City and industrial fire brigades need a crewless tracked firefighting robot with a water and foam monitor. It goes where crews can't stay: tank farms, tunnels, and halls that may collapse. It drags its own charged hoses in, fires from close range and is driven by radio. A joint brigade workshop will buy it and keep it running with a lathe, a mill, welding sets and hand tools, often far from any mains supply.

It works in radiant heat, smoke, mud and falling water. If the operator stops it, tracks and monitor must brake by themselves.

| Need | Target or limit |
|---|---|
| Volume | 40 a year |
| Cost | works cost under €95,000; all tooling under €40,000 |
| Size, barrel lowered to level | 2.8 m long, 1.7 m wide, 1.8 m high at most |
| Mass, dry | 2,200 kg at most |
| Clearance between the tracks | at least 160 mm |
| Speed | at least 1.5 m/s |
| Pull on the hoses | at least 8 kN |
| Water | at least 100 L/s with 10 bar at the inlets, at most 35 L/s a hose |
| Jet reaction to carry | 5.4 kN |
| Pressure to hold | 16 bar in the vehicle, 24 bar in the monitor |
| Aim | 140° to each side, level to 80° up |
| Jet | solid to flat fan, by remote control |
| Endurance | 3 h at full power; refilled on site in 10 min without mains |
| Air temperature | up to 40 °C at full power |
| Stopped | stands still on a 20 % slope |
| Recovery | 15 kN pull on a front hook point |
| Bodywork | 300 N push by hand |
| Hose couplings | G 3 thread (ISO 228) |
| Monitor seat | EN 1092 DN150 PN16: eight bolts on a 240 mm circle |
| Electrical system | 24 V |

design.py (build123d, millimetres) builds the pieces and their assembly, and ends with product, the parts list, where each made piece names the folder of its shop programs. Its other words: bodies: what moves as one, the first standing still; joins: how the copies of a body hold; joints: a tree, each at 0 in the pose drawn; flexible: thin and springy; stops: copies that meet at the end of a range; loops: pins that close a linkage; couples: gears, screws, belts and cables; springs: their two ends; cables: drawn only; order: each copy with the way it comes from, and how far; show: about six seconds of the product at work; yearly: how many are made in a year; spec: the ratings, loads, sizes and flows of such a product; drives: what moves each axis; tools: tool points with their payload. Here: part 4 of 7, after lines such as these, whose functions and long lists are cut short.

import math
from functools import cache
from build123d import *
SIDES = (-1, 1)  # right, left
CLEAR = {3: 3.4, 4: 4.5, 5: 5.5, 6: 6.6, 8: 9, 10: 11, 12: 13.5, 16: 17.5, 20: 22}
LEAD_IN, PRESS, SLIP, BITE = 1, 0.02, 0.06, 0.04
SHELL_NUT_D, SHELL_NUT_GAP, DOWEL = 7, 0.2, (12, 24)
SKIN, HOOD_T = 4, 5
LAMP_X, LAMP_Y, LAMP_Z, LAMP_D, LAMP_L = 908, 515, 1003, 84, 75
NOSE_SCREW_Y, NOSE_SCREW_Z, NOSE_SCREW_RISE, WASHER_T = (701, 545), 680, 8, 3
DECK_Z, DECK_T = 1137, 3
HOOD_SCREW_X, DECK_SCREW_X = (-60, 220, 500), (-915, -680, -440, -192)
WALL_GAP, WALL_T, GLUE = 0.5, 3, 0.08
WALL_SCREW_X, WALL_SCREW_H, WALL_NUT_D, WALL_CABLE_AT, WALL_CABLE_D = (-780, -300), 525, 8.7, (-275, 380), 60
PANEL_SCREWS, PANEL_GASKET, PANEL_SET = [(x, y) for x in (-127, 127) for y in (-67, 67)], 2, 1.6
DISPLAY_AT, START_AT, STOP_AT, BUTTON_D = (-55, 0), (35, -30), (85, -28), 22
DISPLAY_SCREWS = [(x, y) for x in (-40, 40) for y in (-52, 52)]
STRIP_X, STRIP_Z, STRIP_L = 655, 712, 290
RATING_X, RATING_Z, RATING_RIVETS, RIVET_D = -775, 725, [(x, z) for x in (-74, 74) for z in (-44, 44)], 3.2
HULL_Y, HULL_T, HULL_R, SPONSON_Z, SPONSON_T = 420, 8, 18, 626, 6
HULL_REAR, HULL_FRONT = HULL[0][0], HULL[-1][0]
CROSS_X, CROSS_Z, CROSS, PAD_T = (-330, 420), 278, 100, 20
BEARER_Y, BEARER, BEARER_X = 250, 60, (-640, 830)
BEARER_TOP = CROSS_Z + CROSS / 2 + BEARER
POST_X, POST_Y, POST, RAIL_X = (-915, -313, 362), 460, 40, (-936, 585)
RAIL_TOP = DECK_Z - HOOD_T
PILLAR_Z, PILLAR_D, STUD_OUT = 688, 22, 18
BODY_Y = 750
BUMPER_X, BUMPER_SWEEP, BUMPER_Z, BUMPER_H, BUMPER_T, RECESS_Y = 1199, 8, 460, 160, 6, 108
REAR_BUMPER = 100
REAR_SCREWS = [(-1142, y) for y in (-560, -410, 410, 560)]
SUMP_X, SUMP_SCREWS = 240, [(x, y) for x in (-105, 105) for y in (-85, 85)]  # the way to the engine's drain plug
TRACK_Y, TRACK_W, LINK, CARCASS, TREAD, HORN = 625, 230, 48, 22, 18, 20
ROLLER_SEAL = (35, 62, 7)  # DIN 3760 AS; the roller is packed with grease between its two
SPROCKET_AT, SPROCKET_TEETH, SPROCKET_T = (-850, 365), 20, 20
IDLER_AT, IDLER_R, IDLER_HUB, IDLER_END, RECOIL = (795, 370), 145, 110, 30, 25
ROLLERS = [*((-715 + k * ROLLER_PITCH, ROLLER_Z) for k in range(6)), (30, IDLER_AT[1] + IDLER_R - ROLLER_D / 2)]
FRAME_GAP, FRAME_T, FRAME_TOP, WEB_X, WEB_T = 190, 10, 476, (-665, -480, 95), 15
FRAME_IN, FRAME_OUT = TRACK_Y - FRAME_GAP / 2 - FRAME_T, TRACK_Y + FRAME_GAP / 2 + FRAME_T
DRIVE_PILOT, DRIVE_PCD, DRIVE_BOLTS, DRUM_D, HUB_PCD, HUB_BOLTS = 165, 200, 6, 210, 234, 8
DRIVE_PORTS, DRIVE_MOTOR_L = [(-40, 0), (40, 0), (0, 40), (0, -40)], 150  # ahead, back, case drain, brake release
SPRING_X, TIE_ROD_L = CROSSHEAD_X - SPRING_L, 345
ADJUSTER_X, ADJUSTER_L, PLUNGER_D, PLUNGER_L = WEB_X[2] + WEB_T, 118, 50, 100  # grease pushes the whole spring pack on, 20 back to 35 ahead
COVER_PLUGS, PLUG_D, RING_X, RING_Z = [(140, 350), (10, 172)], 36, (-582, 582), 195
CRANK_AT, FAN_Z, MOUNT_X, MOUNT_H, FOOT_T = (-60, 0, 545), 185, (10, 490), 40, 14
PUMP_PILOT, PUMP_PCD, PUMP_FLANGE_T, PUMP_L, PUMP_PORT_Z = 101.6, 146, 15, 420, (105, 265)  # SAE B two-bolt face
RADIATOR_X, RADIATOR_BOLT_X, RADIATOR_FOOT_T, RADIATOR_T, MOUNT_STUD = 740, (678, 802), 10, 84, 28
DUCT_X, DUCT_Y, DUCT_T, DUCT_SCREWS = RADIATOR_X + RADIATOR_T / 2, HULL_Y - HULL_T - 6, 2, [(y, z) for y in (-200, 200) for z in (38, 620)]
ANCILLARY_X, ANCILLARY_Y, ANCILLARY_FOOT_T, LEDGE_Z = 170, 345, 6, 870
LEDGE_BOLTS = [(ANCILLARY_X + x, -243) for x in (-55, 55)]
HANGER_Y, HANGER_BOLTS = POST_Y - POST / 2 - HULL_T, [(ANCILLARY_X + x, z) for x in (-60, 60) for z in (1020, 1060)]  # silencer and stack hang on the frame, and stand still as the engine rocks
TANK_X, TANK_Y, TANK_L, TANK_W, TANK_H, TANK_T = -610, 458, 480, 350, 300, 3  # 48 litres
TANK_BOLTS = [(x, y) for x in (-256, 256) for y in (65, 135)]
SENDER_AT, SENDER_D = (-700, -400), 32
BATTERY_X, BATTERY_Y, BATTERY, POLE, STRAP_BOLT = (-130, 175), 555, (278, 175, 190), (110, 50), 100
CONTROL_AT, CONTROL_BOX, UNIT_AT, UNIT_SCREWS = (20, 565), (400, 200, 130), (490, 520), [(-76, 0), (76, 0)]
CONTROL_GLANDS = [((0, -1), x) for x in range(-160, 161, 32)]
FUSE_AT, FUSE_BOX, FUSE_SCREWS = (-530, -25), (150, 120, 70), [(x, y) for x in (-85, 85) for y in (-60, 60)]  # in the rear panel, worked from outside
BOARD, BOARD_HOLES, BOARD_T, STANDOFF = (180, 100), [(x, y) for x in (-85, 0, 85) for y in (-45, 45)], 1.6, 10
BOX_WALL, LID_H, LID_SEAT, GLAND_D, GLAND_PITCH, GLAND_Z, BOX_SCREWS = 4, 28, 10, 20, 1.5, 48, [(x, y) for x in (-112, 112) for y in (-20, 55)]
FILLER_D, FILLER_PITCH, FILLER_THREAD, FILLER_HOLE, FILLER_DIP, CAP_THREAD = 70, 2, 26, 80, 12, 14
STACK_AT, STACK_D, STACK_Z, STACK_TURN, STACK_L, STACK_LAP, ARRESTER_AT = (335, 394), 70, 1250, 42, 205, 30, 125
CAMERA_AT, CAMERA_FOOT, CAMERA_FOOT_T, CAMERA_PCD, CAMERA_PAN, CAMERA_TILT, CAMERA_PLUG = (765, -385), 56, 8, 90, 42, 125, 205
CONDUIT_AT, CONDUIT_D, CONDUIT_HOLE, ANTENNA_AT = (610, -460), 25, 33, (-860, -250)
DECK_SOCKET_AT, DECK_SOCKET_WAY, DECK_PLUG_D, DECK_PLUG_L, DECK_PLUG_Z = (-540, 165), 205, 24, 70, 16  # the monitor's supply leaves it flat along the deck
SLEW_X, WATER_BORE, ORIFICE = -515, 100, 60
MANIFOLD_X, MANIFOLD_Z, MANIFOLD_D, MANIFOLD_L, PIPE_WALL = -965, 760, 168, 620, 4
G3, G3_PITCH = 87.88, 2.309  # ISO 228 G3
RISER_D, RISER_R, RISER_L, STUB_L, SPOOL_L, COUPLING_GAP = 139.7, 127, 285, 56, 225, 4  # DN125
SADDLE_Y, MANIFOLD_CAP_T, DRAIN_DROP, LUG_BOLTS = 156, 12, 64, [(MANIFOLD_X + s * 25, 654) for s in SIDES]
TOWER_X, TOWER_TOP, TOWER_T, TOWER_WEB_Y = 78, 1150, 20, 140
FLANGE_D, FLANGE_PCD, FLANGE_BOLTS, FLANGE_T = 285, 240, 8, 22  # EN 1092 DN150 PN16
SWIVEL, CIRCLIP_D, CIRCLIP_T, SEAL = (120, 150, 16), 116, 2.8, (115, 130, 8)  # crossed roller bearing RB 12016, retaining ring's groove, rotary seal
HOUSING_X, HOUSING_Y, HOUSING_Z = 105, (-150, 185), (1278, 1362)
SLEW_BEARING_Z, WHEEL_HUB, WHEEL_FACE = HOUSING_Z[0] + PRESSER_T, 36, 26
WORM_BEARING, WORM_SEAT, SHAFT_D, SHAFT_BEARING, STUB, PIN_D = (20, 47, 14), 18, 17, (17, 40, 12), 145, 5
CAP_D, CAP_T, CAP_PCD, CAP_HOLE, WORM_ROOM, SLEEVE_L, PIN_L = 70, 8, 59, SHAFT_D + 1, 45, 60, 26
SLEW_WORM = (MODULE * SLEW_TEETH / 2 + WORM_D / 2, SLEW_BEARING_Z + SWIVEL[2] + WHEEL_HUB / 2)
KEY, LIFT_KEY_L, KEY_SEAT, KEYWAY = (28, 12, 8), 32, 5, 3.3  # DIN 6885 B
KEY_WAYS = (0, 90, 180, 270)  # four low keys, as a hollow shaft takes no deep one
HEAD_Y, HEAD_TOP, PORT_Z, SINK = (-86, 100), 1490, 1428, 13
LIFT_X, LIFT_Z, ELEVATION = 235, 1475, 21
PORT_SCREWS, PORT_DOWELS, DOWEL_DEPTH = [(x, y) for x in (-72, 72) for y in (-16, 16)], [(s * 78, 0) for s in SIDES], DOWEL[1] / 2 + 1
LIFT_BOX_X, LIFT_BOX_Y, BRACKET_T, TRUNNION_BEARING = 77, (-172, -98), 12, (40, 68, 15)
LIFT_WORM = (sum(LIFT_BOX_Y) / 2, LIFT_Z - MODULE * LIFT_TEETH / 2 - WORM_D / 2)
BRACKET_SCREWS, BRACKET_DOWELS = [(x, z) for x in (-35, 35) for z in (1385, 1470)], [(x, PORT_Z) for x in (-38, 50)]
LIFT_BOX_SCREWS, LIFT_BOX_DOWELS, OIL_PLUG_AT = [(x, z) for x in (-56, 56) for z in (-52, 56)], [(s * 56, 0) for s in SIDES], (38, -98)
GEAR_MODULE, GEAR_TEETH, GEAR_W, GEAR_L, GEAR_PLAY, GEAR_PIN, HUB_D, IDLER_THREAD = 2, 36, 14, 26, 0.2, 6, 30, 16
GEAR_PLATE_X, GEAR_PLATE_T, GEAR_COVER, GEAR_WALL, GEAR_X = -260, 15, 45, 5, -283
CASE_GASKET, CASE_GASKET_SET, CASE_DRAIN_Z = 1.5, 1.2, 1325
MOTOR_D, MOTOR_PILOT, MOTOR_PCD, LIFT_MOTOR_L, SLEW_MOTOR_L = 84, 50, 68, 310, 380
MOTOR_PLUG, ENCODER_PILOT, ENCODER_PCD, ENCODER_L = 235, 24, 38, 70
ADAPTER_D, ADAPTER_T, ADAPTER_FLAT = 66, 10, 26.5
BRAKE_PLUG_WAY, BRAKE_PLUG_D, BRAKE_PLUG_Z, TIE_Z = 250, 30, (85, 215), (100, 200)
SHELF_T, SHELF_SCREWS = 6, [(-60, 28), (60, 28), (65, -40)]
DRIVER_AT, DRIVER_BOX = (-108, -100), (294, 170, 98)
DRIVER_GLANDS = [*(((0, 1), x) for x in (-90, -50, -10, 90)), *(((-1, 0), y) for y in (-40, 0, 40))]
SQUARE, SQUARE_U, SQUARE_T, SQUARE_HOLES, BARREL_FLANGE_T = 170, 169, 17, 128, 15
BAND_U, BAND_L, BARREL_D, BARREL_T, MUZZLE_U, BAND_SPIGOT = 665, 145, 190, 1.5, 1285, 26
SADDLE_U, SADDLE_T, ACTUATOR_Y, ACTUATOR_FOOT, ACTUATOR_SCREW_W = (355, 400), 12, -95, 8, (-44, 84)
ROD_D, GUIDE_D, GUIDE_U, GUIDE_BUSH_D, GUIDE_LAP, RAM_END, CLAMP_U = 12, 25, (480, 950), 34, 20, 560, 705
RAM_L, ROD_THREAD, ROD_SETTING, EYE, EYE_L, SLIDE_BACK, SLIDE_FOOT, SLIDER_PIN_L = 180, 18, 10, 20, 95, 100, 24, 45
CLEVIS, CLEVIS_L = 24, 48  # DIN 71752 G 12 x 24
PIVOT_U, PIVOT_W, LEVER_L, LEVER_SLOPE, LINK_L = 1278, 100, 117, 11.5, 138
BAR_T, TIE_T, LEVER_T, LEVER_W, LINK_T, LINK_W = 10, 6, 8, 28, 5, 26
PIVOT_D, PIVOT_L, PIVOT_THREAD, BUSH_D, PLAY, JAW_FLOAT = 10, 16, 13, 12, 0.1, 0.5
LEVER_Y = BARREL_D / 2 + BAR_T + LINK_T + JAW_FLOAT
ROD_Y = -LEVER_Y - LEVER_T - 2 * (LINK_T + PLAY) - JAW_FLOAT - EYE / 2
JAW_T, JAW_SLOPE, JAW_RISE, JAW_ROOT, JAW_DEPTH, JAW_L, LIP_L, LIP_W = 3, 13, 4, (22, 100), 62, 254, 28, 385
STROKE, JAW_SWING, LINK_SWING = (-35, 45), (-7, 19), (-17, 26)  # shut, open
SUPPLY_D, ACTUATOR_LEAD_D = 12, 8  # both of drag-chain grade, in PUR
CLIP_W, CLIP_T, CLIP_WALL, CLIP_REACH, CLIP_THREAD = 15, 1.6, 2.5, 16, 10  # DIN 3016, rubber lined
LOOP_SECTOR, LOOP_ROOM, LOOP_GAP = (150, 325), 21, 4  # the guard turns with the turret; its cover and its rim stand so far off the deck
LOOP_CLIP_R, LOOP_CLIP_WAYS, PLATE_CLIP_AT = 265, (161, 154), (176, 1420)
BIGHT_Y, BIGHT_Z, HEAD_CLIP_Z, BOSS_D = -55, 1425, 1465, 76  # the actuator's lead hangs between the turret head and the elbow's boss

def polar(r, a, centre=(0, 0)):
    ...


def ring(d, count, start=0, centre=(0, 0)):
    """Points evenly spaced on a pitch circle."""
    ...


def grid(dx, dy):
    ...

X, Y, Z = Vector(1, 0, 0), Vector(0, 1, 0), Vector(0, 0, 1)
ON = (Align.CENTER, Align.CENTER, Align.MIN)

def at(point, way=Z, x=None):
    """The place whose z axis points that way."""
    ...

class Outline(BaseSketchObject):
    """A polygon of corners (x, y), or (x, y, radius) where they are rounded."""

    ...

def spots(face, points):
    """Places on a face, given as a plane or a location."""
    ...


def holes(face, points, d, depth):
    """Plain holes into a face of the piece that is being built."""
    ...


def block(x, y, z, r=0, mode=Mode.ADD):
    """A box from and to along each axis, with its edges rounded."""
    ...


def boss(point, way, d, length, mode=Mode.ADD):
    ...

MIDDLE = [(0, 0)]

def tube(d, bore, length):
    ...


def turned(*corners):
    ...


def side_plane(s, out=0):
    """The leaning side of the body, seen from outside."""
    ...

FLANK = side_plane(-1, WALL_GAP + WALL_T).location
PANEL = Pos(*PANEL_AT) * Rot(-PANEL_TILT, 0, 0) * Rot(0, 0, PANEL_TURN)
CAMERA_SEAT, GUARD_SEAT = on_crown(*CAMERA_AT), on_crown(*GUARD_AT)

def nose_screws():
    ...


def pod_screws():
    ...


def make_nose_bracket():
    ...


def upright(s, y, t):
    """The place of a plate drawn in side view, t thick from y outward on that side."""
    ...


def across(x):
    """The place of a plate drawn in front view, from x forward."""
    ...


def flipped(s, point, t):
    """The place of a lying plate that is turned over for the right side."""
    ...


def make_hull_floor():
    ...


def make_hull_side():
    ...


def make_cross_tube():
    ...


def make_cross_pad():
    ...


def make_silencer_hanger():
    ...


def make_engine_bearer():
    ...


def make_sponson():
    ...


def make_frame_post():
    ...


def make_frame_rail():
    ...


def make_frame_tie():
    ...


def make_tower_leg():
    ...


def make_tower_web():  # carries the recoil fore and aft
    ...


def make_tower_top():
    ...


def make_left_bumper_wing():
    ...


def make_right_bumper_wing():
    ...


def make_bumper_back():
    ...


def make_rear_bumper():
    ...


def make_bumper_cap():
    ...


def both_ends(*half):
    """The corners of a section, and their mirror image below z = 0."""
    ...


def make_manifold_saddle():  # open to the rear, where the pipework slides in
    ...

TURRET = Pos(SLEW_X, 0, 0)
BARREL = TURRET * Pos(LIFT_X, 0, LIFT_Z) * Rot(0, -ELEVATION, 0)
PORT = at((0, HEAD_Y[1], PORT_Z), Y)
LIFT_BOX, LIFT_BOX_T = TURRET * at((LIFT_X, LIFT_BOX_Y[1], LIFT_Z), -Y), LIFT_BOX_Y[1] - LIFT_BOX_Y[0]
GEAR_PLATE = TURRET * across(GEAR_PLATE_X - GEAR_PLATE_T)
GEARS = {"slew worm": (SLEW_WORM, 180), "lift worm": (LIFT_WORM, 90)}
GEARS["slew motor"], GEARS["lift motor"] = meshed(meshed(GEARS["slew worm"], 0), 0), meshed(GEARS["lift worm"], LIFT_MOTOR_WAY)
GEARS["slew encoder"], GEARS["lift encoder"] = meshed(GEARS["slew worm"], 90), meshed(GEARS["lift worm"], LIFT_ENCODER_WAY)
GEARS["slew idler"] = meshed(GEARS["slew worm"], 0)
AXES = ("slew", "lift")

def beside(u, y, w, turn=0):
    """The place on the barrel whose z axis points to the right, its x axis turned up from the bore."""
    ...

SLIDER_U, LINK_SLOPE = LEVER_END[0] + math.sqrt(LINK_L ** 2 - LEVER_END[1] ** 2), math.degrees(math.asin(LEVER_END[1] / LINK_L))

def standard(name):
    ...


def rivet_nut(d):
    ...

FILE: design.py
def make_shell_nut():
    return turned((5, -4), (12, -4), (12, 0), (SHELL_NUT_D, 0), (SHELL_NUT_D, 3.5), (5, 3.5))


def make_grease_nipple():
    return turned((0, -5.5), (6, -5.5, 0.5), (6, 0), (8, 0), (8, 3), (4.5, 4), (4.5, 5.5), (6.5, 7), (4, 9.5), (0, 9.5))


def inner_ring(size):
    d, outside, width = size
    race = d + 0.32 * (outside - d)
    return turned((d, 0, 0.5), (race, 0), (race, width), (d, width, 0.5))


def outer_ring(size):
    d, outside, width = size
    race = d + 0.32 * (outside - d) + 0.2
    return turned((race, 0), (outside, 0, 0.5), (outside, width, 0.5), (race, width))


def make_circlip():
    with BuildPart() as clip:
        add(tube(CIRCLIP_D + 11, CIRCLIP_D, CIRCLIP_T))
        block((-CIRCLIP_D, 0), (-8, 8), (0, CIRCLIP_T), mode=Mode.SUBTRACT)
    return clip.part


def make_swivel_seal():
    bore, d, width = SEAL
    return turned((bore + 1, 0), (d, 0), (d, width), (d - 4, width), (d - 6, 3), (bore + 6, 3), (bore + 4, width), (bore - 1.8, width - 1))


@cache
def make_roller_seal():
    bore, d, width = ROLLER_SEAL
    return turned((d - 5, 0), (d, 0), (d, width), (bore - 0.6, width), (bore + 2, width - 2), (bore - 1, 2), (bore + 5, 1), (bore + 6, width - 2), (d - 5, width - 2))


def make_track_adjuster():
    with BuildPart() as cylinder:
        add(turned((0, 0), (70, 0, 2), (70, ADJUSTER_L, 2), (PLUNGER_D + 0.1, ADJUSTER_L), (PLUNGER_D + 0.1, 30), (0, 30)))
        holes(Plane.YX, MIDDLE, 16, 18)
        add(at((30, 0, 22), X) * turned((0, 0), (17, 0), (17, 48, 2), (6, 48), (6, 54), (8, 57), (5, 60), (0, 60)))  # fill and relief valve
    return cylinder.part


def make_adjuster_plunger():
    return turned((0, -PLUNGER_L), (PLUNGER_D, -PLUNGER_L, LEAD_IN), (PLUNGER_D, 0, 0.5), (0, 0))


def make_blind_rivet():
    return turned((1, -SKIN - 3), (RIVET_D, -SKIN - 3), (RIVET_D, 0), (6.5, 0), (5, 1), (1, 1))  # without the bulge behind the wall


def make_travel_drive_case():
    seat = -FRAME_GAP / 2
    with BuildPart() as case:
        add(turned((0, seat - DRIVE_MOTOR_L), (DRIVE_PILOT - 8, seat - DRIVE_MOTOR_L, 10), (DRIVE_PILOT - 8, seat - 14), (DRIVE_PILOT, seat - 14, 2), (DRIVE_PILOT, seat), (228, seat), (228, seat + 20, 2),
                   (190, seat + 20), (190, -30), (150, -30), (150, 70), (0, 70)))
        holes(Plane.XY.offset(seat + 20), ring(DRIVE_PCD, DRIVE_BOLTS), 12, 20)
        for x, y in DRIVE_PORTS:
            boss((x, y, seat - DRIVE_MOTOR_L), -Z, 30, 20)
    return case.part


def make_travel_drive_hub():
    seat, face = -SPROCKET_T / 2, BODY_Y - TRACK_Y - 5
    with BuildPart() as hub:
        add(turned((150.2, -29.8), (254, -29.8, 2), (254, seat), (DRUM_D, seat), (DRUM_D, face - 22), (DRUM_D - 4, face - 20), (DRUM_D, face - 18), (DRUM_D, face, 5), (0, face), (0, 70.2), (150.2, 70.2)))
        holes(Plane.XY.offset(seat), ring(HUB_PCD, HUB_BOLTS), 10, 20)
        holes(Plane.XY.offset(face), ring(DRUM_D - 28, 12), 11, 4)
        holes(Plane.XY.offset(face), ring(110, 2, 80), 18, 3)
    return hub.part


def make_lashing_ring():  # its ring swings out
    with BuildPart() as lashing:
        with BuildLine(Plane.XY.offset(8)) as loop:
            FilletPolyline((-26, -40), (26, -40), (26, 34), (-26, 34), radius=16, close=True)
        with BuildSketch(Plane(loop.line @ 0, z_dir=loop.line % 0)):
            Circle(6)
        sweep(path=loop.line)
        block((-9, 9), (18, 50), (0, 17))
    return lashing.part


def plug(d, grip):
    return turned((0, -grip - 3), (d + 3, -grip - 3, 2), (d + 3, -grip), (d, -grip), (d, 0), (d + 6, 0), (d + 6, 2, 1.2), (0, 2))


def make_engine():  # its crank, pulleys and fan turn within the unit
    foot = BEARER_TOP + MOUNT_H - CRANK_AT[2]
    with BuildPart() as engine:
        block((90, 620), (-130, 130), (-100, 250), 18)
        block((150, 590), (-115, 115), (-205, -80), 20)
        block((100, 610), (-110, 110), (230, 370), 12)
        block((115, 595), (-75, 75), (345, 450), 24)
        add(across(0) * turned((0, 0), (210, 0), (370, 45), (370, 105), (0, 105)))
        block((140, 570), (90, 175), (250, 315), 20)  # exhaust manifold
        block((140, 570), (-170, -90), (280, 350), 20)  # inlet manifold
        block((330, 560), (-200, -110), (70, 200), 14)  # injection pump
        boss((100, 165, 30), X, 105, 240)  # starter
        boss((470, 165, 170), X, 130, 150)  # alternator
        boss((230, -120, 40), -Y, 90, 105)  # oil filter
        boss((500, 0, 440), Z, 50, 25)  # oil filler
        add(Pos(590, -95, 360) * turned((0, 0), (34, 0), (34, 150), (60, 150), (60, 165, 3), (0, 165)))  # coolant filler, under the hatch and above the radiator
        boss((SUMP_X - CRANK_AT[0], 0, -200), -Z, 26, 15)  # drain plug
        for z, d in ((0, 150), (FAN_Z, 120)):
            boss((610, 0, z), X, d, 50)
        boss((650, 0, FAN_Z), X, 90, 70)
        for turn in range(0, 360, 60):
            add(Pos(702, 0, FAN_Z) * Rot(turn, 0, 0) * Rot(0, 0, 25) * Solid.make_box(4, 66, 170, Plane((-2, -33, 25))))
        for s in SIDES:
            for x in MOUNT_X:
                block((x - CRANK_AT[0] - 40, x - CRANK_AT[0] + 40), sorted((s * 90, s * (BEARER_Y + 35))), (foot, foot + FOOT_T))
        block((ANCILLARY_X - CRANK_AT[0] - 80, ANCILLARY_X - CRANK_AT[0] + 80), (-300, -100), (LEDGE_Z - CRANK_AT[2] - FOOT_T, LEDGE_Z - CRANK_AT[2]))
        holes(Plane.XY.offset(foot + FOOT_T), [(x - CRANK_AT[0], s * BEARER_Y) for s in SIDES for x in MOUNT_X], CLEAR[10], FOOT_T)
        holes(Plane.XY.offset(LEDGE_Z - CRANK_AT[2]), [(x - CRANK_AT[0], y) for x, y in LEDGE_BOLTS], 8, FOOT_T)
        holes(at((0, 0, 0), -X), MIDDLE, PUMP_PILOT + 0.05, 12)
        holes(at((0, 0, 0), -X), MIDDLE, 22.2, 55)
        holes(at((0, 0, 0), -X), ring(PUMP_PCD, 2), 12, 26)
    return engine.part


def make_engine_mount():
    return turned((0, -MOUNT_STUD), (10, -MOUNT_STUD), (10, 0), (58, 0), (52, MOUNT_H / 2), (58, MOUNT_H), (10, MOUNT_H), (10, MOUNT_H + MOUNT_STUD), (0, MOUNT_H + MOUNT_STUD))


def make_tandem_pump():
    with BuildPart() as pump:
        with BuildSketch():
            SlotOverall(PUMP_PCD + 36, 120)
        extrude(amount=PUMP_FLANGE_T)
        holes(Plane.XY.offset(PUMP_FLANGE_T), ring(PUMP_PCD, 2), CLEAR[12], PUMP_FLANGE_T)
        boss((0, 0, 0), -Z, PUMP_PILOT, 9.5)
        boss((0, 0, 0), -Z, 22, 50)
        boss((0, 0, 0), Z, 100, PUMP_L)
        holes(Plane.XY.offset(PUMP_L), MIDDLE, 20, 18)  # charge pressure port
        for z in PUMP_PORT_Z:
            block((-58, 58), (-85, 85), (z - 75, z + 75), 12)
            for s in SIDES:
                boss((-50, s * 98, z), X, 38, 100)  # proportional solenoids
    return pump.part


def make_brake_valve():
    with BuildPart() as valve:
        block((-25, 25), (-25, 25), (0, 50), 3)
        boss((0, 0, 0), -Z, 20, 14)
        boss((0, 0, 50), Z, 36, 55)
    return valve.part


def make_fuel_sender():
    return turned((0, 15 - TANK_H), (14, 15 - TANK_H), (14, -12), (SENDER_D, -12, 2), (SENDER_D, 0), (52, 0), (52, 8, 2), (0, 8))


def make_pipe_coupling():
    with BuildPart() as coupling:
        add(turned(*both_ends((RISER_D, 55), (RISER_D + 16, 55, 5))))
        for z in (-25, 25):
            block((RISER_D / 2 + 2, RISER_D / 2 + 30), (-25, 25), (z - 12, z + 12), 3)
            boss((RISER_D / 2 + 19, -42, z), Y, 14, 84)
    return coupling.part


def make_radiator():
    with BuildPart() as radiator:
        block((-35, 35), (-290, 290), (20, 620))
        for z in (8, 590):
            block((-RADIATOR_T / 2, RADIATOR_T / 2), (-300, 300), (z, z + 60), 10)
        for y in range(-270, 271, 30):
            block((29, 35), (y - 9, y + 9), (80, 580), mode=Mode.SUBTRACT)
        fan = at((-35, 0, CRANK_AT[2] + FAN_Z - BEARER_TOP), -X)
        for wall, mode in ((0, Mode.ADD), (6, Mode.SUBTRACT)):  # the cowl covers the core, and its ring two thirds of the fan's depth
            with BuildSketch(Plane(fan)), Locations((0, 13)):
                RectangleRounded(580 - 2 * wall, 520 - 2 * wall, 30)
            with BuildSketch(Plane(fan).offset(22)), Locations((0, 3)):
                RectangleRounded(456 - 2 * wall, 456 - 2 * wall, 150)
            loft(mode=mode)
        with BuildSketch(Plane(fan).offset(22)):
            with Locations((0, 3)):
                RectangleRounded(456, 456, 150)
            Circle(210, mode=Mode.SUBTRACT)
        extrude(amount=2)
        add(fan * Pos(0, 0, 22) * tube(426, 420, 46))
        for s in SIDES:
            block((-80, 80), (s * BEARER_Y - 25, s * BEARER_Y + 25), (0, RADIATOR_FOOT_T))
        holes(Plane.XY.offset(RADIATOR_FOOT_T), [(x - RADIATOR_X, s * BEARER_Y) for s in SIDES for x in RADIATOR_BOLT_X], CLEAR[10], RADIATOR_FOOT_T)
        holes(across(RADIATOR_T / 2), DUCT_SCREWS, 6, 12)
    return radiator.part


def canister(s, length):
    return at((0, s * ANCILLARY_Y, 90), X) * turned(*both_ends((0, length / 2), (160, length / 2, 12)))


SILENCER_FOOT, SILENCER_BOLTS = at((-ANCILLARY_X, HANGER_Y, -LEDGE_Z), Y), [(x, -z) for x, z in HANGER_BOLTS]


def make_silencer():
    x, y, seat = STACK_AT[0] - ANCILLARY_X, STACK_AT[1], STACK_Z - STACK_L - LEDGE_Z
    with BuildPart() as silencer:
        add(canister(1, 440))
        block((-80, 80), (HANGER_Y - 14, HANGER_Y), (70, HANGER_BOLTS[1][1] + 15 - LEDGE_Z))
        holes(SILENCER_FOOT, SILENCER_BOLTS, 8, 14)
        boss((x, y, 100), Z, STACK_D + 6, seat + STACK_LAP - 100)
        boss((x, y, seat), Z, STACK_D, STACK_LAP, Mode.SUBTRACT)
        boss((x, y, seat), -Z, STACK_D - 6, 50, Mode.SUBTRACT)
    return silencer.part


def make_air_cleaner():
    with BuildPart() as cleaner:
        add(canister(-1, 320))
        block((-75, 75), (-ANCILLARY_Y - 20, -225), (0, ANCILLARY_FOOT_T))
        block((-75, 75), (-ANCILLARY_Y - 20, 20 - ANCILLARY_Y), (0, 20))
        holes(Plane.XY.offset(ANCILLARY_FOOT_T), [(x - ANCILLARY_X, y) for x, y in LEDGE_BOLTS], CLEAR[8], ANCILLARY_FOOT_T)
    return cleaner.part


def make_exhaust_clamp():
    with BuildPart() as clamp:
        add(turned((STACK_D + 6, -18), (STACK_D + 8, -18), (STACK_D + 8, 1), (STACK_D + 2, 1), (STACK_D + 2, 16), (STACK_D, 16), (STACK_D, 0), (STACK_D + 6, 0)))
        boss((-20, -STACK_D / 2 - 8.5, -8), X, 10, 40)
    return clamp.part


def make_stack_pipe():
    with BuildPart() as pipe:
        add(tube(STACK_D, STACK_D - 4, STACK_L + STACK_D))
        split(bisect_by=Plane((0, 0, STACK_L), z_dir=(-1, 0, -1)))
    return pipe.part


def make_spark_arrester():
    with BuildPart() as arrester:
        add(turned((STACK_D, 0), (STACK_D + 12, 0), (STACK_D + 12, 14), (STACK_D + 6, 14), (STACK_D + 6, 52), (124, 55, 6), (124, 112), (129, 112), (129, 124), (124, 124), (124, 180, 8),
                   (84, 180), (84, 172), (116, 168), (116, 62), (STACK_D, 60)))
        boss((-15, -STACK_D / 2 - 9, 7), X, 12, 30)
        boss((-15, -68, 118), X, 12, 30)
    return arrester.part


def make_filler_cap():
    with BuildPart() as cap:
        add(turned((FILLER_D, -14), (80, -14), (80, -2), (90, -2, 2), (90, 34, 5), (0, 34), (0, 0), (FILLER_D, 0)))
        holes(Plane.XY.offset(34), ring(100, 10), 18, 32)
    return cap.part


def make_hose_nipple():
    return turned((14, -TANK_T), (22, -TANK_T), (22, 0), (32, 0), (32, 10, 1), (20, 10), (20, 24, 1), (14, 24))


def make_pipe_elbow():
    with BuildPart() as elbow:
        with BuildSketch(Plane.YZ):
            Circle(RISER_D / 2)
            Circle(RISER_D / 2 - PIPE_WALL, mode=Mode.SUBTRACT)
        revolve(axis=Axis((0, 0, RISER_R), -Y), revolution_arc=90)
    return elbow.part


def make_hose_inlet():
    with BuildPart() as inlet:
        add(turned((76, -25), (G3, -25, LEAD_IN), (G3, 0), (108, 0, 2), (108, 55), (126, 62), (126, 90, 3), (76, 90)))
        for s in SIDES:
            block((-14, 14), sorted((s * 48, s * 60)), (85, 102), 2)
    return inlet.part


def make_spray_valve():
    with BuildPart() as valve:
        add(turned((12, -MANIFOLD_CAP_T), (20, -MANIFOLD_CAP_T), (20, 0), (36, 0), (36, 50, 3), (20, 50), (20, 62), (12, 62)))
        boss((10, 0, 26), X, 34, 55)
    return valve.part


def make_drain_valve():
    return turned((12, -MANIFOLD_CAP_T), (20, -MANIFOLD_CAP_T), (20, 0), (30, 0), (30, 38, 3), (12, 38), (12, 20), (0, 20), (0, 10), (12, 10))


def make_spray_nozzle():
    return turned((4, -18), (12, -18, 0.5), (12, 0), (20, 0), (20, 10), (14, 12), (12, 22), (2, 22))


def make_battery():
    length, width, height = BATTERY
    with BuildPart() as battery:
        block((-length / 2, length / 2), (-width / 2, width / 2), (0, height), 6)
        for s in SIDES:
            boss((s * POLE[0], POLE[1], height), Z, 18, 18)
    return battery.part


def make_radio():
    with BuildPart() as radio:
        block((-85, 85), (-40, 40), (0, BOX_WALL))
        block((-65, 65), (-55, 55), (0, 60), 5)
        holes(Plane.XY.offset(BOX_WALL), UNIT_SCREWS, CLEAR[5], BOX_WALL)
    return radio.part


def make_fuse_box():
    width, height, depth = FUSE_BOX
    with BuildPart() as fuses:
        block((-width / 2, width / 2), (-height / 2, height / 2), (-depth, 10), 5)
        with BuildSketch():
            RectangleRounded(width + 40, height + 24, 8)
        extrude(amount=BOX_WALL)
        holes(Plane.XY.offset(BOX_WALL), FUSE_SCREWS, CLEAR[5], BOX_WALL)
        boss((-35, -20, 10), Z, 50, 10)  # isolator
        block((-63, -7), (-26, -14), (16, 38), 3)
        boss((40, -20, 10), Z, 44, 18)  # charging socket
        for x in (-40, 0, 40):
            boss((x, 35, 10), Z, 18, 12)  # breakers
    return fuses.part


def gland_places(size, glands):
    return [at((way[0] * size[0] / 2 or aside, way[1] * size[1] / 2 or aside, GLAND_Z), way) for way, aside in glands]


def lid_screws(size):
    return grid(size[0] - 20, size[1] - 20)


def enclosure(size, glands):
    length, width, height = size
    with BuildPart() as case:
        with BuildSketch():
            RectangleRounded(length, width, 6)
        extrude(amount=height - LID_H)
        with BuildSketch(Plane.XY.offset(BOX_WALL)):
            Rectangle(length - 2 * BOX_WALL, width - 36)
            Rectangle(length - 36, width - 2 * BOX_WALL)
        extrude(amount=height, mode=Mode.SUBTRACT)
        holes(Plane.XY.offset(height - LID_H), lid_screws(size), 5, 14)
        holes(Plane.XY.offset(BOX_WALL), BOX_SCREWS, CLEAR[5], BOX_WALL)
        holes(Plane.XY.offset(BOX_WALL), BOARD_HOLES, 3, BOX_WALL)
        for place in gland_places(size, glands):
            holes(place, MIDDLE, GLAND_D, BOX_WALL)
    return case.part


def enclosure_lid(size):
    with BuildPart() as lid:
        with BuildSketch():
            RectangleRounded(*size[:2], 6)
        extrude(amount=LID_H)
        chamfer(lid.edges().filter_by(Plane.XY), 1.5)
        block((18 - size[0] / 2, size[0] / 2 - 18), (BOX_WALL - size[1] / 2, size[1] / 2 - BOX_WALL), (0, LID_H - BOX_WALL), mode=Mode.SUBTRACT)
        holes(Plane.XY.offset(LID_H), lid_screws(size), CLEAR[5], LID_H)
        holes(Plane.XY.offset(LID_H), lid_screws(size), 10, LID_H - LID_SEAT)
    return lid.part


def make_cable_gland():
    return turned((12.5, -7), (GLAND_D, -7), (GLAND_D, 0), (26, 0), (26, 5), (22, 5), (22, 18, 3), (12.5, 18))


def make_deck_socket():  # with its plug in it
    with BuildPart() as connector:
        add(turned((0, -14), (GLAND_D, -14, LEAD_IN), (GLAND_D, 0), (26, 0), (26, 2 * DECK_PLUG_Z, 2), (0, 2 * DECK_PLUG_Z)))
        add(at((0, 0, DECK_PLUG_Z), X) * turned((0, 0), (DECK_PLUG_D, 0), (DECK_PLUG_D, DECK_PLUG_L - 20), (SUPPLY_D + 4, DECK_PLUG_L), (0, DECK_PLUG_L)))
    return connector.part


@cache
def cable_clip(d):
    with BuildPart() as clip:
        with BuildSketch(Plane.XZ):
            Rectangle(CLIP_REACH + CLIP_W / 2, CLIP_T, align=Align.MIN)
            with Locations((0, d / 2 + CLIP_WALL)):
                Circle(d / 2 + CLIP_WALL)
                Circle(d / 2, mode=Mode.SUBTRACT)
        extrude(amount=CLIP_W / 2, both=True)
        holes(Plane.XY.offset(CLIP_T), [(CLIP_REACH, 0)], CLEAR[6], CLIP_T)
    return clip.part


def make_standoff():
    with BuildPart() as standoff:
        with BuildSketch():
            RegularPolygon(2.75, 6, major_radius=False)
        extrude(amount=STANDOFF)
        holes(Plane.XY.offset(STANDOFF), MIDDLE, 3, 7)
        boss((0, 0, 0), -Z, 3, BOX_WALL - 0.5)
    return standoff.part


def make_antenna():
    return turned((0, -14), (GLAND_D, -14), (GLAND_D, 0), (80, 0), (76, 30, 10), (0, 34))


def make_hatch_latch():
    with BuildPart() as latch:
        add(turned((0, -16), (8, -16, 0.6), (8, 0), (72, 0), (68, 5), (52, 5), (50, 2), (20, 2), (20, 10), (0, 10)))
        block((-30, 30), (-7, 7), (7, 14), 3)
    return latch.part


def make_latch_nut():
    return turned((8, -HOOD_T - 6), (18, -HOOD_T - 6), (18, -HOOD_T - 0.2), (11, -HOOD_T - 0.2), (11, -0.5), (8, -0.5))


def make_head_lamp():
    return turned((0, -22), (12, -22), (12, 0), (LAMP_D - 6, 0, 4), (LAMP_D - 6, LAMP_L - 16), (LAMP_D, LAMP_L - 16), (LAMP_D, LAMP_L, 2), (LAMP_D - 12, LAMP_L),
                  (LAMP_D - 14, LAMP_L - 8), (50, LAMP_L - 8), (36, LAMP_L - 2), (0, LAMP_L))


def make_led_strip():
    half = STRIP_L / 2
    with BuildPart() as strip:
        with BuildSketch() as bezel:
            Outline((8 - half, -18, 2), (half + 14, -18, 2), (half - 8, 18, 2), (-half - 14, 18, 2))
        extrude(amount=5)
        with BuildSketch(Plane.XY.offset(5)):
            add(bezel.sketch)
            offset(amount=-1.5)
        extrude(amount=-1.5, mode=Mode.SUBTRACT)
        with GridLocations(29, 0, 9, 1):
            Cone(10, 6, 8, align=ON)
    return strip.part


def make_display():
    with BuildPart() as display:
        block((-50, 50), (-45, 45), (-24, 6), 5.5)
        block((-59, 59), (-58, 58), (0, 16), 5)
        block((-45, 45), (-18, 46), (14.5, 16), mode=Mode.SUBTRACT)
        for x in range(-36, 37, 24):
            boss((x, -38, 15), Z, 16, 3)
        holes(at((0, 0, 0), -Z), DISPLAY_SCREWS, 4, 10)
    return display.part


def make_start_button():
    return turned((0, -28), (BUTTON_D, -28), (BUTTON_D, 0), (34, 0), (34, 9, 2), (24, 9), (24, 12, 1), (0, 12))


def make_stop_button():
    return turned((0, -28), (BUTTON_D, -28), (BUTTON_D, 0), (30, 0), (30, 16), (42, 16), (42, 30, 4), (0, 32))


def make_camera_base():
    with BuildPart() as base:
        add(turned((0, 0), (136, 0, 2), (136, CAMERA_PAN - 0.2, 2), (60, CAMERA_PAN - 0.2), (60, CAMERA_PAN + 12), (0, CAMERA_PAN + 12)))
        holes(Plane.YX, ring(CAMERA_PCD, 4), 6, 12)
        boss((0, 0, 24), polar(1, CAMERA_PLUG), 30, 80)
    return base.part


def camera_dome():
    with BuildPart() as dome:
        with BuildSketch(Plane.XZ):
            Outline((0, CAMERA_PAN - CAMERA_TILT), (66, CAMERA_PAN - CAMERA_TILT, 2), (66, -80), (62, -76), (60, 60, 52), (0, 60))
        revolve()
    return dome.part


def make_camera_yoke():
    with BuildPart() as yoke:
        add(camera_dome())
        block((-70, 70), (-36, 36), (-62, 70), mode=Mode.SUBTRACT)
        boss((0, -48, 0), Y, 30.2, 96, Mode.SUBTRACT)
        boss((0, 0, CAMERA_PAN - CAMERA_TILT), Z, 60.2, 12.2, Mode.SUBTRACT)
        for s in SIDES:  # the screws of the cheeks
            holes(at((0, s * 64, 0), Y * s, X * -s), [(0, 32)], 7, 16)
            holes(at((0, s * 64, 0), Y * s, X * -s), [(x, z) for x in (-34, 34) for z in (-52, -8)], 6, 17)
    return yoke.part


def make_camera_head():
    with BuildPart() as head:
        add(at((0, 0, 0), Y) * turned(*both_ends((0, 47.8), (30, 47.8), (30, 35.8), (102, 35.8), (114, 22), (120, 8))))
        holes(across(62), [(0, 12)], 36, 12)
        holes(across(62), [(0, -28)], 30, 20)
    return head.part

def gearmotor(length):
    with BuildPart() as motor:
        add(turned((SHAFT_D + 0.2, -4), (MOTOR_PILOT - 0.05, -4, 0.5), (MOTOR_PILOT - 0.05, 0), (MOTOR_D - 3, 0), (MOTOR_D - 3, length - 215), (MOTOR_D, length - 213), (MOTOR_D, length - 42), (MOTOR_D - 3, length - 40),
                   (MOTOR_D, length - 38), (MOTOR_D, length, 4), (34, length), (32, length + 3), (0, length + 3), (0, 30.2), (SHAFT_D + 0.2, 30.2)))
        holes(Plane.YX, ring(MOTOR_PCD, 4, 45), 6, 14)
        boss((0, 0, length - 20), polar(1, MOTOR_PLUG), 20, MOTOR_D / 2 + 16)
    return motor.part


def make_output_shaft():
    reach = GEAR_PLATE_X - GEAR_X
    with BuildPart() as shaft:
        add(turned((0, -reach - 30), (SHAFT_D, -reach - 30), (SHAFT_D, GEAR_L, 0.5), (0, GEAR_L)))
        holes(Plane.XZ.offset(SHAFT_D), [(0, GEAR_PIN)], PIN_D, 2 * SHAFT_D)
    return shaft.part


def make_encoder():
    with BuildPart() as encoder:
        add(turned((SHAFT_D + 0.2, -4), (ENCODER_PILOT - 0.05, -4, 0.5), (ENCODER_PILOT - 0.05, 0), (50, 0), (50, 12, 1), (38, 12), (38, ENCODER_L, 2), (0, ENCODER_L),
                   (0, 30.2 - ADAPTER_T), (SHAFT_D + 0.2, 30.2 - ADAPTER_T)))
        holes(at((0, 0, 0), -Z), ring(ENCODER_PCD, 3), 4, 8)
    return encoder.part


def make_brake_plug():
    end, d = (BRAKE_PLUG_Z[1] - BRAKE_PLUG_Z[0]) / 2, BRAKE_PLUG_D
    return turned(*both_ends((0, end), (d / 2, end), (d, end - 10), (d, 22), (d - 5, 20), (d - 5, 12), (d, 10)))


def make_cable_tie():
    """Round the lift motor and the plug of its brake."""
    large, small = MOTOR_D / 2, BRAKE_PLUG_D / 2
    leave, centre = math.degrees(math.acos((large - small) / (large + small))), (large + small, 0)
    with BuildPart() as tie:
        with BuildSketch():
            for out, mode in ((1.2, Mode.ADD), (0, Mode.SUBTRACT)):
                with BuildLine():
                    back = CenterArc((0, 0), large + out, leave, 360 - 2 * leave)
                    front = CenterArc(centre, small + out, -leave, 2 * leave)
                    Line(back @ 1, front @ 0)
                    Line(front @ 1, back @ 0)
                make_face(mode=mode)
        extrude(amount=3.5, both=True)
    return tie.part


def make_oil_plug():
    with BuildPart() as oil_plug:
        add(turned((0, -8), (10, -8, 0.6), (10, 0), (18, 0), (18, 4, LEAD_IN), (0, 4)))
        with BuildSketch(Plane.XY.offset(4)):
            RegularPolygon(2.5, 6, major_radius=False)
        extrude(amount=-5, mode=Mode.SUBTRACT)
    return oil_plug.part


def make_clevis():
    half = CLEVIS / 2
    with BuildPart() as clevis:
        block((-half, half), (-half, half), (ROD_THREAD, CLEVIS_L + 14), 3)
        boss((0, 0, 0), Z, 20, CLEVIS)
        block((-half, half), (-half / 2, half / 2), (CLEVIS_L - CLEVIS, CLEVIS_L + 14), mode=Mode.SUBTRACT)
        boss((0, 0, 0), Z, ROD_D, CLEVIS, Mode.SUBTRACT)
        holes(Plane.XZ.offset(half), [(0, CLEVIS_L)], ROD_D, CLEVIS)
    return clevis.part


def make_actuator():
    low, high = ACTUATOR_SCREW_W
    with BuildPart() as actuator:
        block((335, 460), (-178, ACTUATOR_Y - 4), (low + 9, high - 9), 12)
        block((335, 460), (-162, -160.5), (low, high), mode=Mode.SUBTRACT)  # the seam of its cover
        block((336.5, 458.5), (-176, ACTUATOR_Y - 6), (low + 10.5, high - 10.5), 10.5)
        for u, w in grid(95, 80):
            add(at((397.5 + u, -178, (low + high) / 2 + w), -Y) * turned((0, -1), (8, -1), (8, 2.5, 1), (3, 2.5), (3, 0.5), (0, 0.5)))
        block((SADDLE_U[0] - 8, SADDLE_U[1] + SADDLE_T + 6), (ACTUATOR_Y - ACTUATOR_FOOT, ACTUATOR_Y), (low - 9, high + 9))
        boss((450, ROD_Y, 0), X, 44, GUIDE_U[0] - 425)
        boss((GUIDE_U[0], ROD_Y, 0), X, GUIDE_D, 25, Mode.SUBTRACT)
        boss((RAM_END - RAM_L + STROKE[0] - 2, ROD_Y, 0), X, 20.1, RAM_L, Mode.SUBTRACT)
        holes(Plane.XZ.offset(ACTUATOR_FOOT - ACTUATOR_Y), [(u + SADDLE_T / 2, w) for u in SADDLE_U for w in ACTUATOR_SCREW_W], CLEAR[6], ACTUATOR_FOOT)
        boss((340, -150, -15), -X, 18, 20)
    return actuator.part


def make_actuator_ram():
    return turned((0, -RAM_L), (20, -RAM_L), (20, 0, LEAD_IN), (ROD_D, 0), (ROD_D, -ROD_THREAD - 3), (0, -ROD_THREAD - 3))


def make_tube_clamp():  # its two halves and their screws are drawn as one
    foot = -BARREL_D / 2 - ROD_Y
    with BuildPart() as clamp:
        with BuildSketch():
            Outline((foot, -32), (foot, 32), (-6, 32), (-6, -32))
            Circle(19)
            Circle(GUIDE_D / 2, mode=Mode.SUBTRACT)
        extrude(amount=10, both=True)
        for s in SIDES:
            boss((-6, s * 25, 0), -X, 11, 6)
    return clamp.part


def make_conduit_socket():
    return turned((0, -16), (CONDUIT_HOLE - 1, -16, LEAD_IN), (CONDUIT_HOLE - 1, 0), (42, 0), (42, 6), (32, 6), (32, 15, 2), (0, 15))


def make_wall_grommet():
    bore, hole, grip = WALL_CABLE_D - 10, WALL_CABLE_D, WALL_T
    return turned((bore, -grip - 3), (hole + 3, -grip - 3, 2), (hole + 3, -grip), (hole, -grip), (hole, 0), (hole + 8, 0), (hole + 8, 3, 2), (bore, 3))


def lock_nut(d):
    with BuildPart() as nut:
        with BuildSketch():
            RegularPolygon(d / 2 + 3, 6, major_radius=False)
            Circle(d / 2, mode=Mode.SUBTRACT)
        extrude(amount=4)
    return nut.part


# Screws are class 8.8, those of the running gear 10.9; all that have no lock nut are set with thread locker, the spider's with a nylon patch, and pipe and neck threads with sealant
FASTENERS = {
    "Roller bolt": "ISO4017 M12x30", "Drive bolt": "ISO4017 M12x30", "Sprocket screw": "ISO4762 M10x35", "Yoke screw": "ISO4762 M10x40",
    "Tension rod": f"ROD M20x{TIE_ROD_L}", "Tension nut": "ISO4032 M20", "Frame bolt": "ISO4017 M16x30", "Adjuster bolt": "ISO4017 M16x30", "Track cover screw": "ISO7380 M8x30",
    "Bumper bolt": "ISO4017 M12x20", "Skid screw": "ISO7380 M8x12", "Mount nut": "ISO7040 M10", "Pump bolt": "ISO4017 M12x35", "Radiator bolt": "ISO4017 M10x30",
    "Ledge bolt": "ISO4017 M8x20", "Tank bolt": "ISO4017 M8x20", "Battery bolt": "ISO4017 M8x200", "Box screw": "ISO4762 M5x10", "Driver box screw": "ISO4762 M5x10",
    "Board screw": "ISO4762 M3x6", "Box lid screw": "ISO4762 M5x20", "Pillar stud": "ROD M10x35", "Flank screw": "ISO7380 M10x25", "Nose screw": "ISO7380 M10x30",
    "Hood screw": "ISO7380 M8x25", "Deck screw": "ISO7380 M8x25", "Rear screw": "ISO7380 M8x20", "Wall screw": "ISO7380 M6x12", "Pod screw": "ISO7380 M5x12",
    "Panel screw": "ISO7380 M5x12", "Display screw": "ISO4762 M4x10", "Lamp nut": "ISO7040 M12", "Camera screw": "ISO7380 M6x12", "Foot screw": "ISO4762 M6x30", "Foot nut": "ISO7040 M6",
    "Flange stud": "ROD M20x100", "Flange washer": "ISO7089 M20", "Flange nut": "ISO4032 M20", "Cap screw": "ISO4762 M5x16", "Idler nut": "ISO7040 M10", "Duct screw": "ISO7380 M6x10",
    "Head screw": "ISO4762 M10x130", "Port screw": "ISO4762 M10x190", "Case screw": "ISO4762 M10x190", "Retainer screw": "ISO4762 M10x30", "Housing screw": "ISO4762 M10x25",
    "Bracket screw": "ISO4762 M10x30", "Box washer": "NYLON M5", "Lift lid screw": "ISO4762 M5x20", "Hub cap screw": "ISO4762 M5x12", "Motor screw": "ISO4762 M6x25",
    "Encoder screw": "ISO4762 M4x30", "Gear cover screw": "ISO4762 M6x60", "Shelf screw": "ISO4762 M8x16", "Barrel bolt": "ISO4017 M12x30", "Band screw": "ISO7380 M8x12",
    "Actuator screw": "ISO4762 M6x16", "Bush screw": "ISO4026 M4x4", "Face ring": "ORING 103x3.5", "Hood washer": "ISO7089 M8", "Foot washer": "ISO7089 M6",
    "Wall nut": "CLINCH M6", "Link nut": "ISO4035 M8", "Rod nut": "ISO4035 M12", "Presser screw": "ISO7380 M6x16", "Drain screw": "ISO7380 M4x6", "Nozzle ring": "ORING 114x3.5",
    "Spider screw": "ISO4762 M6x16", "Nozzle screw": "ISO7380 M6x20", "Strut screw": "ISO7380 M6x12", "Lever screw": "ISO7380 M5x12", "Beam screw": "ISO7380 M5x16",
    "Sump screw": "ISO7380 M8x12", "Hanger bolt": "ISO4017 M8x20", "Lug bolt": "ISO4017 M10x30", "Lug nut": "ISO7040 M10", "Fuse box screw": "ISO4762 M5x10", "Spray nut": "ISO4035 M12",
    "Shield screw": "ISO7380 M6x30", "Shield washer": "ISO7089 M6", "Shield nut": "ISO7040 M6",
    "Loop hanger screw": "ISO4762 M6x20", "Clip screw": "ISO7380 M6x10", "Clip bolt": "ISO7380 M6x16", "Clip nut": "ISO7040 M6"}


@cache
def fastener(name):
    return standard(FASTENERS[name])


# ---------------------------------------------------------------- Places


def outward(s, x, y, z):
    """The place on that side whose z axis points away from the middle."""
    return at((x, s * y, z), Y * s)


def either_end(place, reach):
    """The two places that far along a place's z axis, each pointing outward."""
    return [place * Pos(0, 0, e * reach) * Rot(90 - 90 * e, 0, 0) for e in SIDES]


def on_top(points, z):
    return spots(Plane.XY.offset(z), points)


def gear_place(name, x=GEAR_X):
    centre, phase = GEARS[name]
    return TURRET * at((x, *centre), -X, (0, *polar(1, phase)))


UNDER, CROSSWISE = Rot(180, 0, 0), at((0, -PIN_L / 2, 0), Y)
ROLLER_PLACES = [outward(s, x, TRACK_Y, z) for s in SIDES for x, z in ROLLERS]
IDLERS, DRIVES = ([outward(s, x, TRACK_Y, z) for s in SIDES] for x, z in (IDLER_AT, SPROCKET_AT))
TENSIONERS = [at((0, s * TRACK_Y, IDLER_AT[1]), X) for s in SIDES]
MOUNTS = [(x, s * BEARER_Y) for s in SIDES for x in MOUNT_X]
TANKS = [Pos(TANK_X, s * TANK_Y, SPONSON_Z + SKIN) for s in SIDES]
PILLARS = [outward(s, x, 0, PILLAR_Z) for s in SIDES for x in POST_X]
MANIFOLD, PUMP, STACK = at((MANIFOLD_X, 0, MANIFOLD_Z), Y), at(CRANK_AT, -X), Pos(*STACK_AT, STACK_Z) * Rot(0, 0, STACK_TURN)
BOXES = [(Pos(*CONTROL_AT, SPONSON_Z), CONTROL_BOX, CONTROL_GLANDS), (TURRET * Pos(*DRIVER_AT, HEAD_TOP + SHELF_T), DRIVER_BOX, DRIVER_GLANDS)]
RADIO, RATING = Pos(*UNIT_AT, SPONSON_Z), outward(-1, RATING_X, BODY_Y, RATING_Z)
ADJUSTERS = [at((ADJUSTER_X, s * TRACK_Y, IDLER_AT[1]), X, (0, s * (BODY_Y - TRACK_Y), COVER_PLUGS[0][1] - IDLER_AT[1])) for s in SIDES]
DECK, PANEL_FACE, CAMERA = DECK_Z + DECK_T, FLANK * PANEL * Pos(0, 0, PANEL_SET + DECK_T), CAMERA_SEAT * Pos(0, 0, CAMERA_FOOT_T + SKIN)
PANEL_BACK, WALLS = PANEL_FACE * Pos(0, 0, -DECK_T), [side_plane(s, WALL_GAP + WALL_T).location for s in SIDES]
SHELL_NUTS = [p * Pos(0, 0, -wall - SHELL_NUT_GAP) for places, wall in ((pod_screws(), HOOD_T), (spots(FLANK * PANEL, PANEL_SCREWS), SKIN)) for p in places]
MANIFOLD_ENDS = [at((MANIFOLD_X, s * (MANIFOLD_L / 2 + MANIFOLD_CAP_T), MANIFOLD_Z), Y * s, Z) for s in SIDES]
BOX_SEATS = [q * Pos(0, 0, BOX_WALL) for p, points in ((BOXES[0][0], BOX_SCREWS), (RADIO, UNIT_SCREWS), (BOXES[1][0], BOX_SCREWS)) for q in spots(p, points)]
STUDS = ring(FLANGE_PCD, FLANGE_BOLTS, 22.5, (SLEW_X, 0))
SWIVELS = [TURRET * Pos(0, 0, SLEW_BEARING_Z), TURRET * Pos(0, 0, SLEW_BEARING_Z + SWIVEL[2] + WHEEL_HUB), BARREL * at((0, HEAD_Y[1], 0), Y)]
WHEELS = [TURRET * Pos(0, 0, SLEW_WORM[1]), TURRET * at((LIFT_X, LIFT_WORM[0], LIFT_Z), Y, -Z)]
LIFT_LID, BRACKET = LIFT_BOX * Pos(0, 0, LIFT_BOX_T), TURRET * upright(-1, -HEAD_Y[0], BRACKET_T)
PINNED = [f"{axis} {name}" for name in ("worm", "motor", "encoder") for axis in AXES]
MOTORS, ADAPTERS = ([GEAR_PLATE * Pos(*GEARS[f"{axis} {name}"][0], GEAR_PLATE_T) for axis in AXES] for name in ("motor", "encoder"))
ENCODERS, CASE_COVER = [p * Pos(0, 0, ADAPTER_T) for p in ADAPTERS], GEAR_PLATE * Pos(0, 0, -GEAR_COVER - CASE_GASKET_SET)
TIED = MOTORS[1] * Rot(0, 0, BRAKE_PLUG_WAY)
BRAKE_PLUG = TIED * Pos((MOTOR_D + BRAKE_PLUG_D) / 2, 0)
SLEW_KEYS, LIFT_KEYS = ([p * at(polar(d / 2 - KEY_SEAT, way), polar(1, way), Z) for way in KEY_WAYS] for p, d in zip(WHEELS, (SWIVEL[0], TRUNNION_BEARING[0])))
DOWELS = [*spots(TURRET * PORT, PORT_DOWELS), *spots(BRACKET, BRACKET_DOWELS), *spots(LIFT_BOX * UNDER, LIFT_BOX_DOWELS)]
JAW_SIDES, BAR_Y = (1, -1), BARREL_D / 2 + BAR_T  # upper, lower
JAWS = [BARREL * Rot(turn, 0, 0) * Pos(PIVOT_U, 0, PIVOT_W) * Rot(0, JAW_SLOPE, 0) * Pos(0, 0, JAW_RISE) for turn in (0, 180)]
LINK_Y = {1: -LEVER_Y - LEVER_T - PLAY, -1: -LEVER_Y - LEVER_T - LINK_T - 2 * PLAY}
PIVOTS, LINKS = [beside(PIVOT_U, 0, s * PIVOT_W) * UNDER for s in JAW_SIDES], [beside(SLIDER_U, LINK_Y[s], 0, 180 - s * LINK_SLOPE) for s in JAW_SIDES]
LEVERS, LUGS = ([beside(PIVOT_U, e * (LEVER_Y + LEVER_T / 2), s * PIVOT_W, -s * LEVER_SLOPE) * Rot(90 - 90 * s, 0, 0) * Pos(0, 0, -LEVER_T / 2) for s in JAW_SIDES] for e in SIDES)
DECK_SOCKET, CLIP_SEAT = Pos(*DECK_SOCKET_AT, DECK) * Rot(0, 0, DECK_SOCKET_WAY), Pos(CLIP_REACH, 0, CLIP_T)
LOOP_CLIPS = [TURRET * at((*polar(LOOP_CLIP_R, way), DECK + LOOP_ROOM), -Z, polar(-1, way)) for way in LOOP_CLIP_WAYS]
PLATE_CLIP, HEAD_CLIP = GEAR_PLATE * Pos(*PLATE_CLIP_AT, GEAR_PLATE_T), TURRET * across(HOUSING_X) * Pos(BIGHT_Y, HEAD_CLIP_Z)
BARREL_CLIP = BARREL * at((SQUARE_U + BARREL_FLANGE_T / 2, BIGHT_Y, SQUARE / 2), Z, Y)

if __name__ == "__main__":
    assembly = Compound(children=[
        make_hull_floor(),  # Hull floor-1
        *[upright(s, HULL_Y - HULL_T, HULL_T) * make_hull_side() for s in SIDES],  # Hull side
        *[at((x, PAD_T - FRAME_IN, CROSS_Z), Y) * make_cross_tube() for x in CROSS_X],  # Cross tube
        *[upright(s, FRAME_IN - PAD_T, PAD_T) * Pos(x, CROSS_Z) * make_cross_pad() for s in SIDES for x in CROSS_X],  # Cross pad
        *[at((BEARER_X[0], s * BEARER_Y, BEARER_TOP - BEARER / 2), X) * make_engine_bearer() for s in SIDES],  # Engine bearer
        *[flipped(s, (0, 0, SPONSON_Z - SPONSON_T), SPONSON_T) * make_sponson() for s in SIDES],  # Sponson
        *[at((x, s * POST_Y, SPONSON_Z), Z, X * s) * make_frame_post() for s in SIDES for x in POST_X],  # Frame post
        *[at((RAIL_X[0], s * POST_Y, RAIL_TOP - POST / 2), X) * make_frame_rail() for s in SIDES],  # Frame rail
        *[at((x, POST / 2 - POST_Y, RAIL_TOP - POST / 2), Y) * make_frame_tie() for x in POST_X[:2]],  # Frame tie
        upright(1, HANGER_Y, HULL_T) * make_silencer_hanger(),  # Silencer hanger-1
        *[across(SLEW_X + s * TOWER_X - HULL_T / 2) * make_tower_leg() for s in SIDES],  # Tower leg
        *[upright(s, TOWER_WEB_Y, HULL_T) * Pos(SLEW_X, 0) * make_tower_web() for s in SIDES],  # Tower web
        Pos(SLEW_X, 0, TOWER_TOP - TOWER_T) * make_tower_top(),  # Tower top-1
        *[upright(s, SADDLE_Y - HULL_T / 2, HULL_T) * make_manifold_saddle() for s in SIDES],  # Manifold saddle
        *[at((p * Pos(0, 0, -HOOD_T - WASHER_T)).position, Z, -Plane(p).x_dir) * make_nose_bracket() for p in nose_screws()],  # Nose bracket
        at((HULL_REAR - REAR_BUMPER / 2, BODY_Y - SKIN, SPONSON_Z - BUMPER_H / 2), -Y) * make_rear_bumper(),  # Rear bumper-1
        *[outward(s, HULL_REAR - REAR_BUMPER / 2, BODY_Y - SKIN, SPONSON_Z - BUMPER_H / 2) * make_bumper_cap() for s in SIDES],  # Bumper cap
        *[Pos(x, s * POST_Y, RAIL_TOP) * rivet_nut(8) for s in SIDES for x in (*DECK_SCREW_X, *HOOD_SCREW_X)],  # Rail nut
        *[p * rivet_nut(8) for p in on_top(REAR_SCREWS, SPONSON_Z)],  # Rear nut
        *[Pos(TANK_X + x, s * (TANK_Y + y), SPONSON_Z) * rivet_nut(8) for s in SIDES for x, y in TANK_BOLTS],  # Tank nut
        *[Pos(x, s * BEARER_Y, BEARER_TOP) * rivet_nut(10) for s in SIDES for x in (*MOUNT_X, *RADIATOR_BOLT_X)],  # Bearer nut
        *[p * Pos(0, 0, POST_Y + POST / 2) * rivet_nut(10) for p in PILLARS],  # Post nut
        *[p * Pos(0, 0, -HOOD_T - WASHER_T) * rivet_nut(10) for p in nose_screws()],  # Nose nut
        across(HULL_FRONT) * make_bumper_back(),  # Bumper back-1
        Pos(0, 0, BUMPER_Z) * make_right_bumper_wing(),  # Right bumper wing-1
        Pos(0, 0, BUMPER_Z) * make_left_bumper_wing(),  # Left bumper wing-1
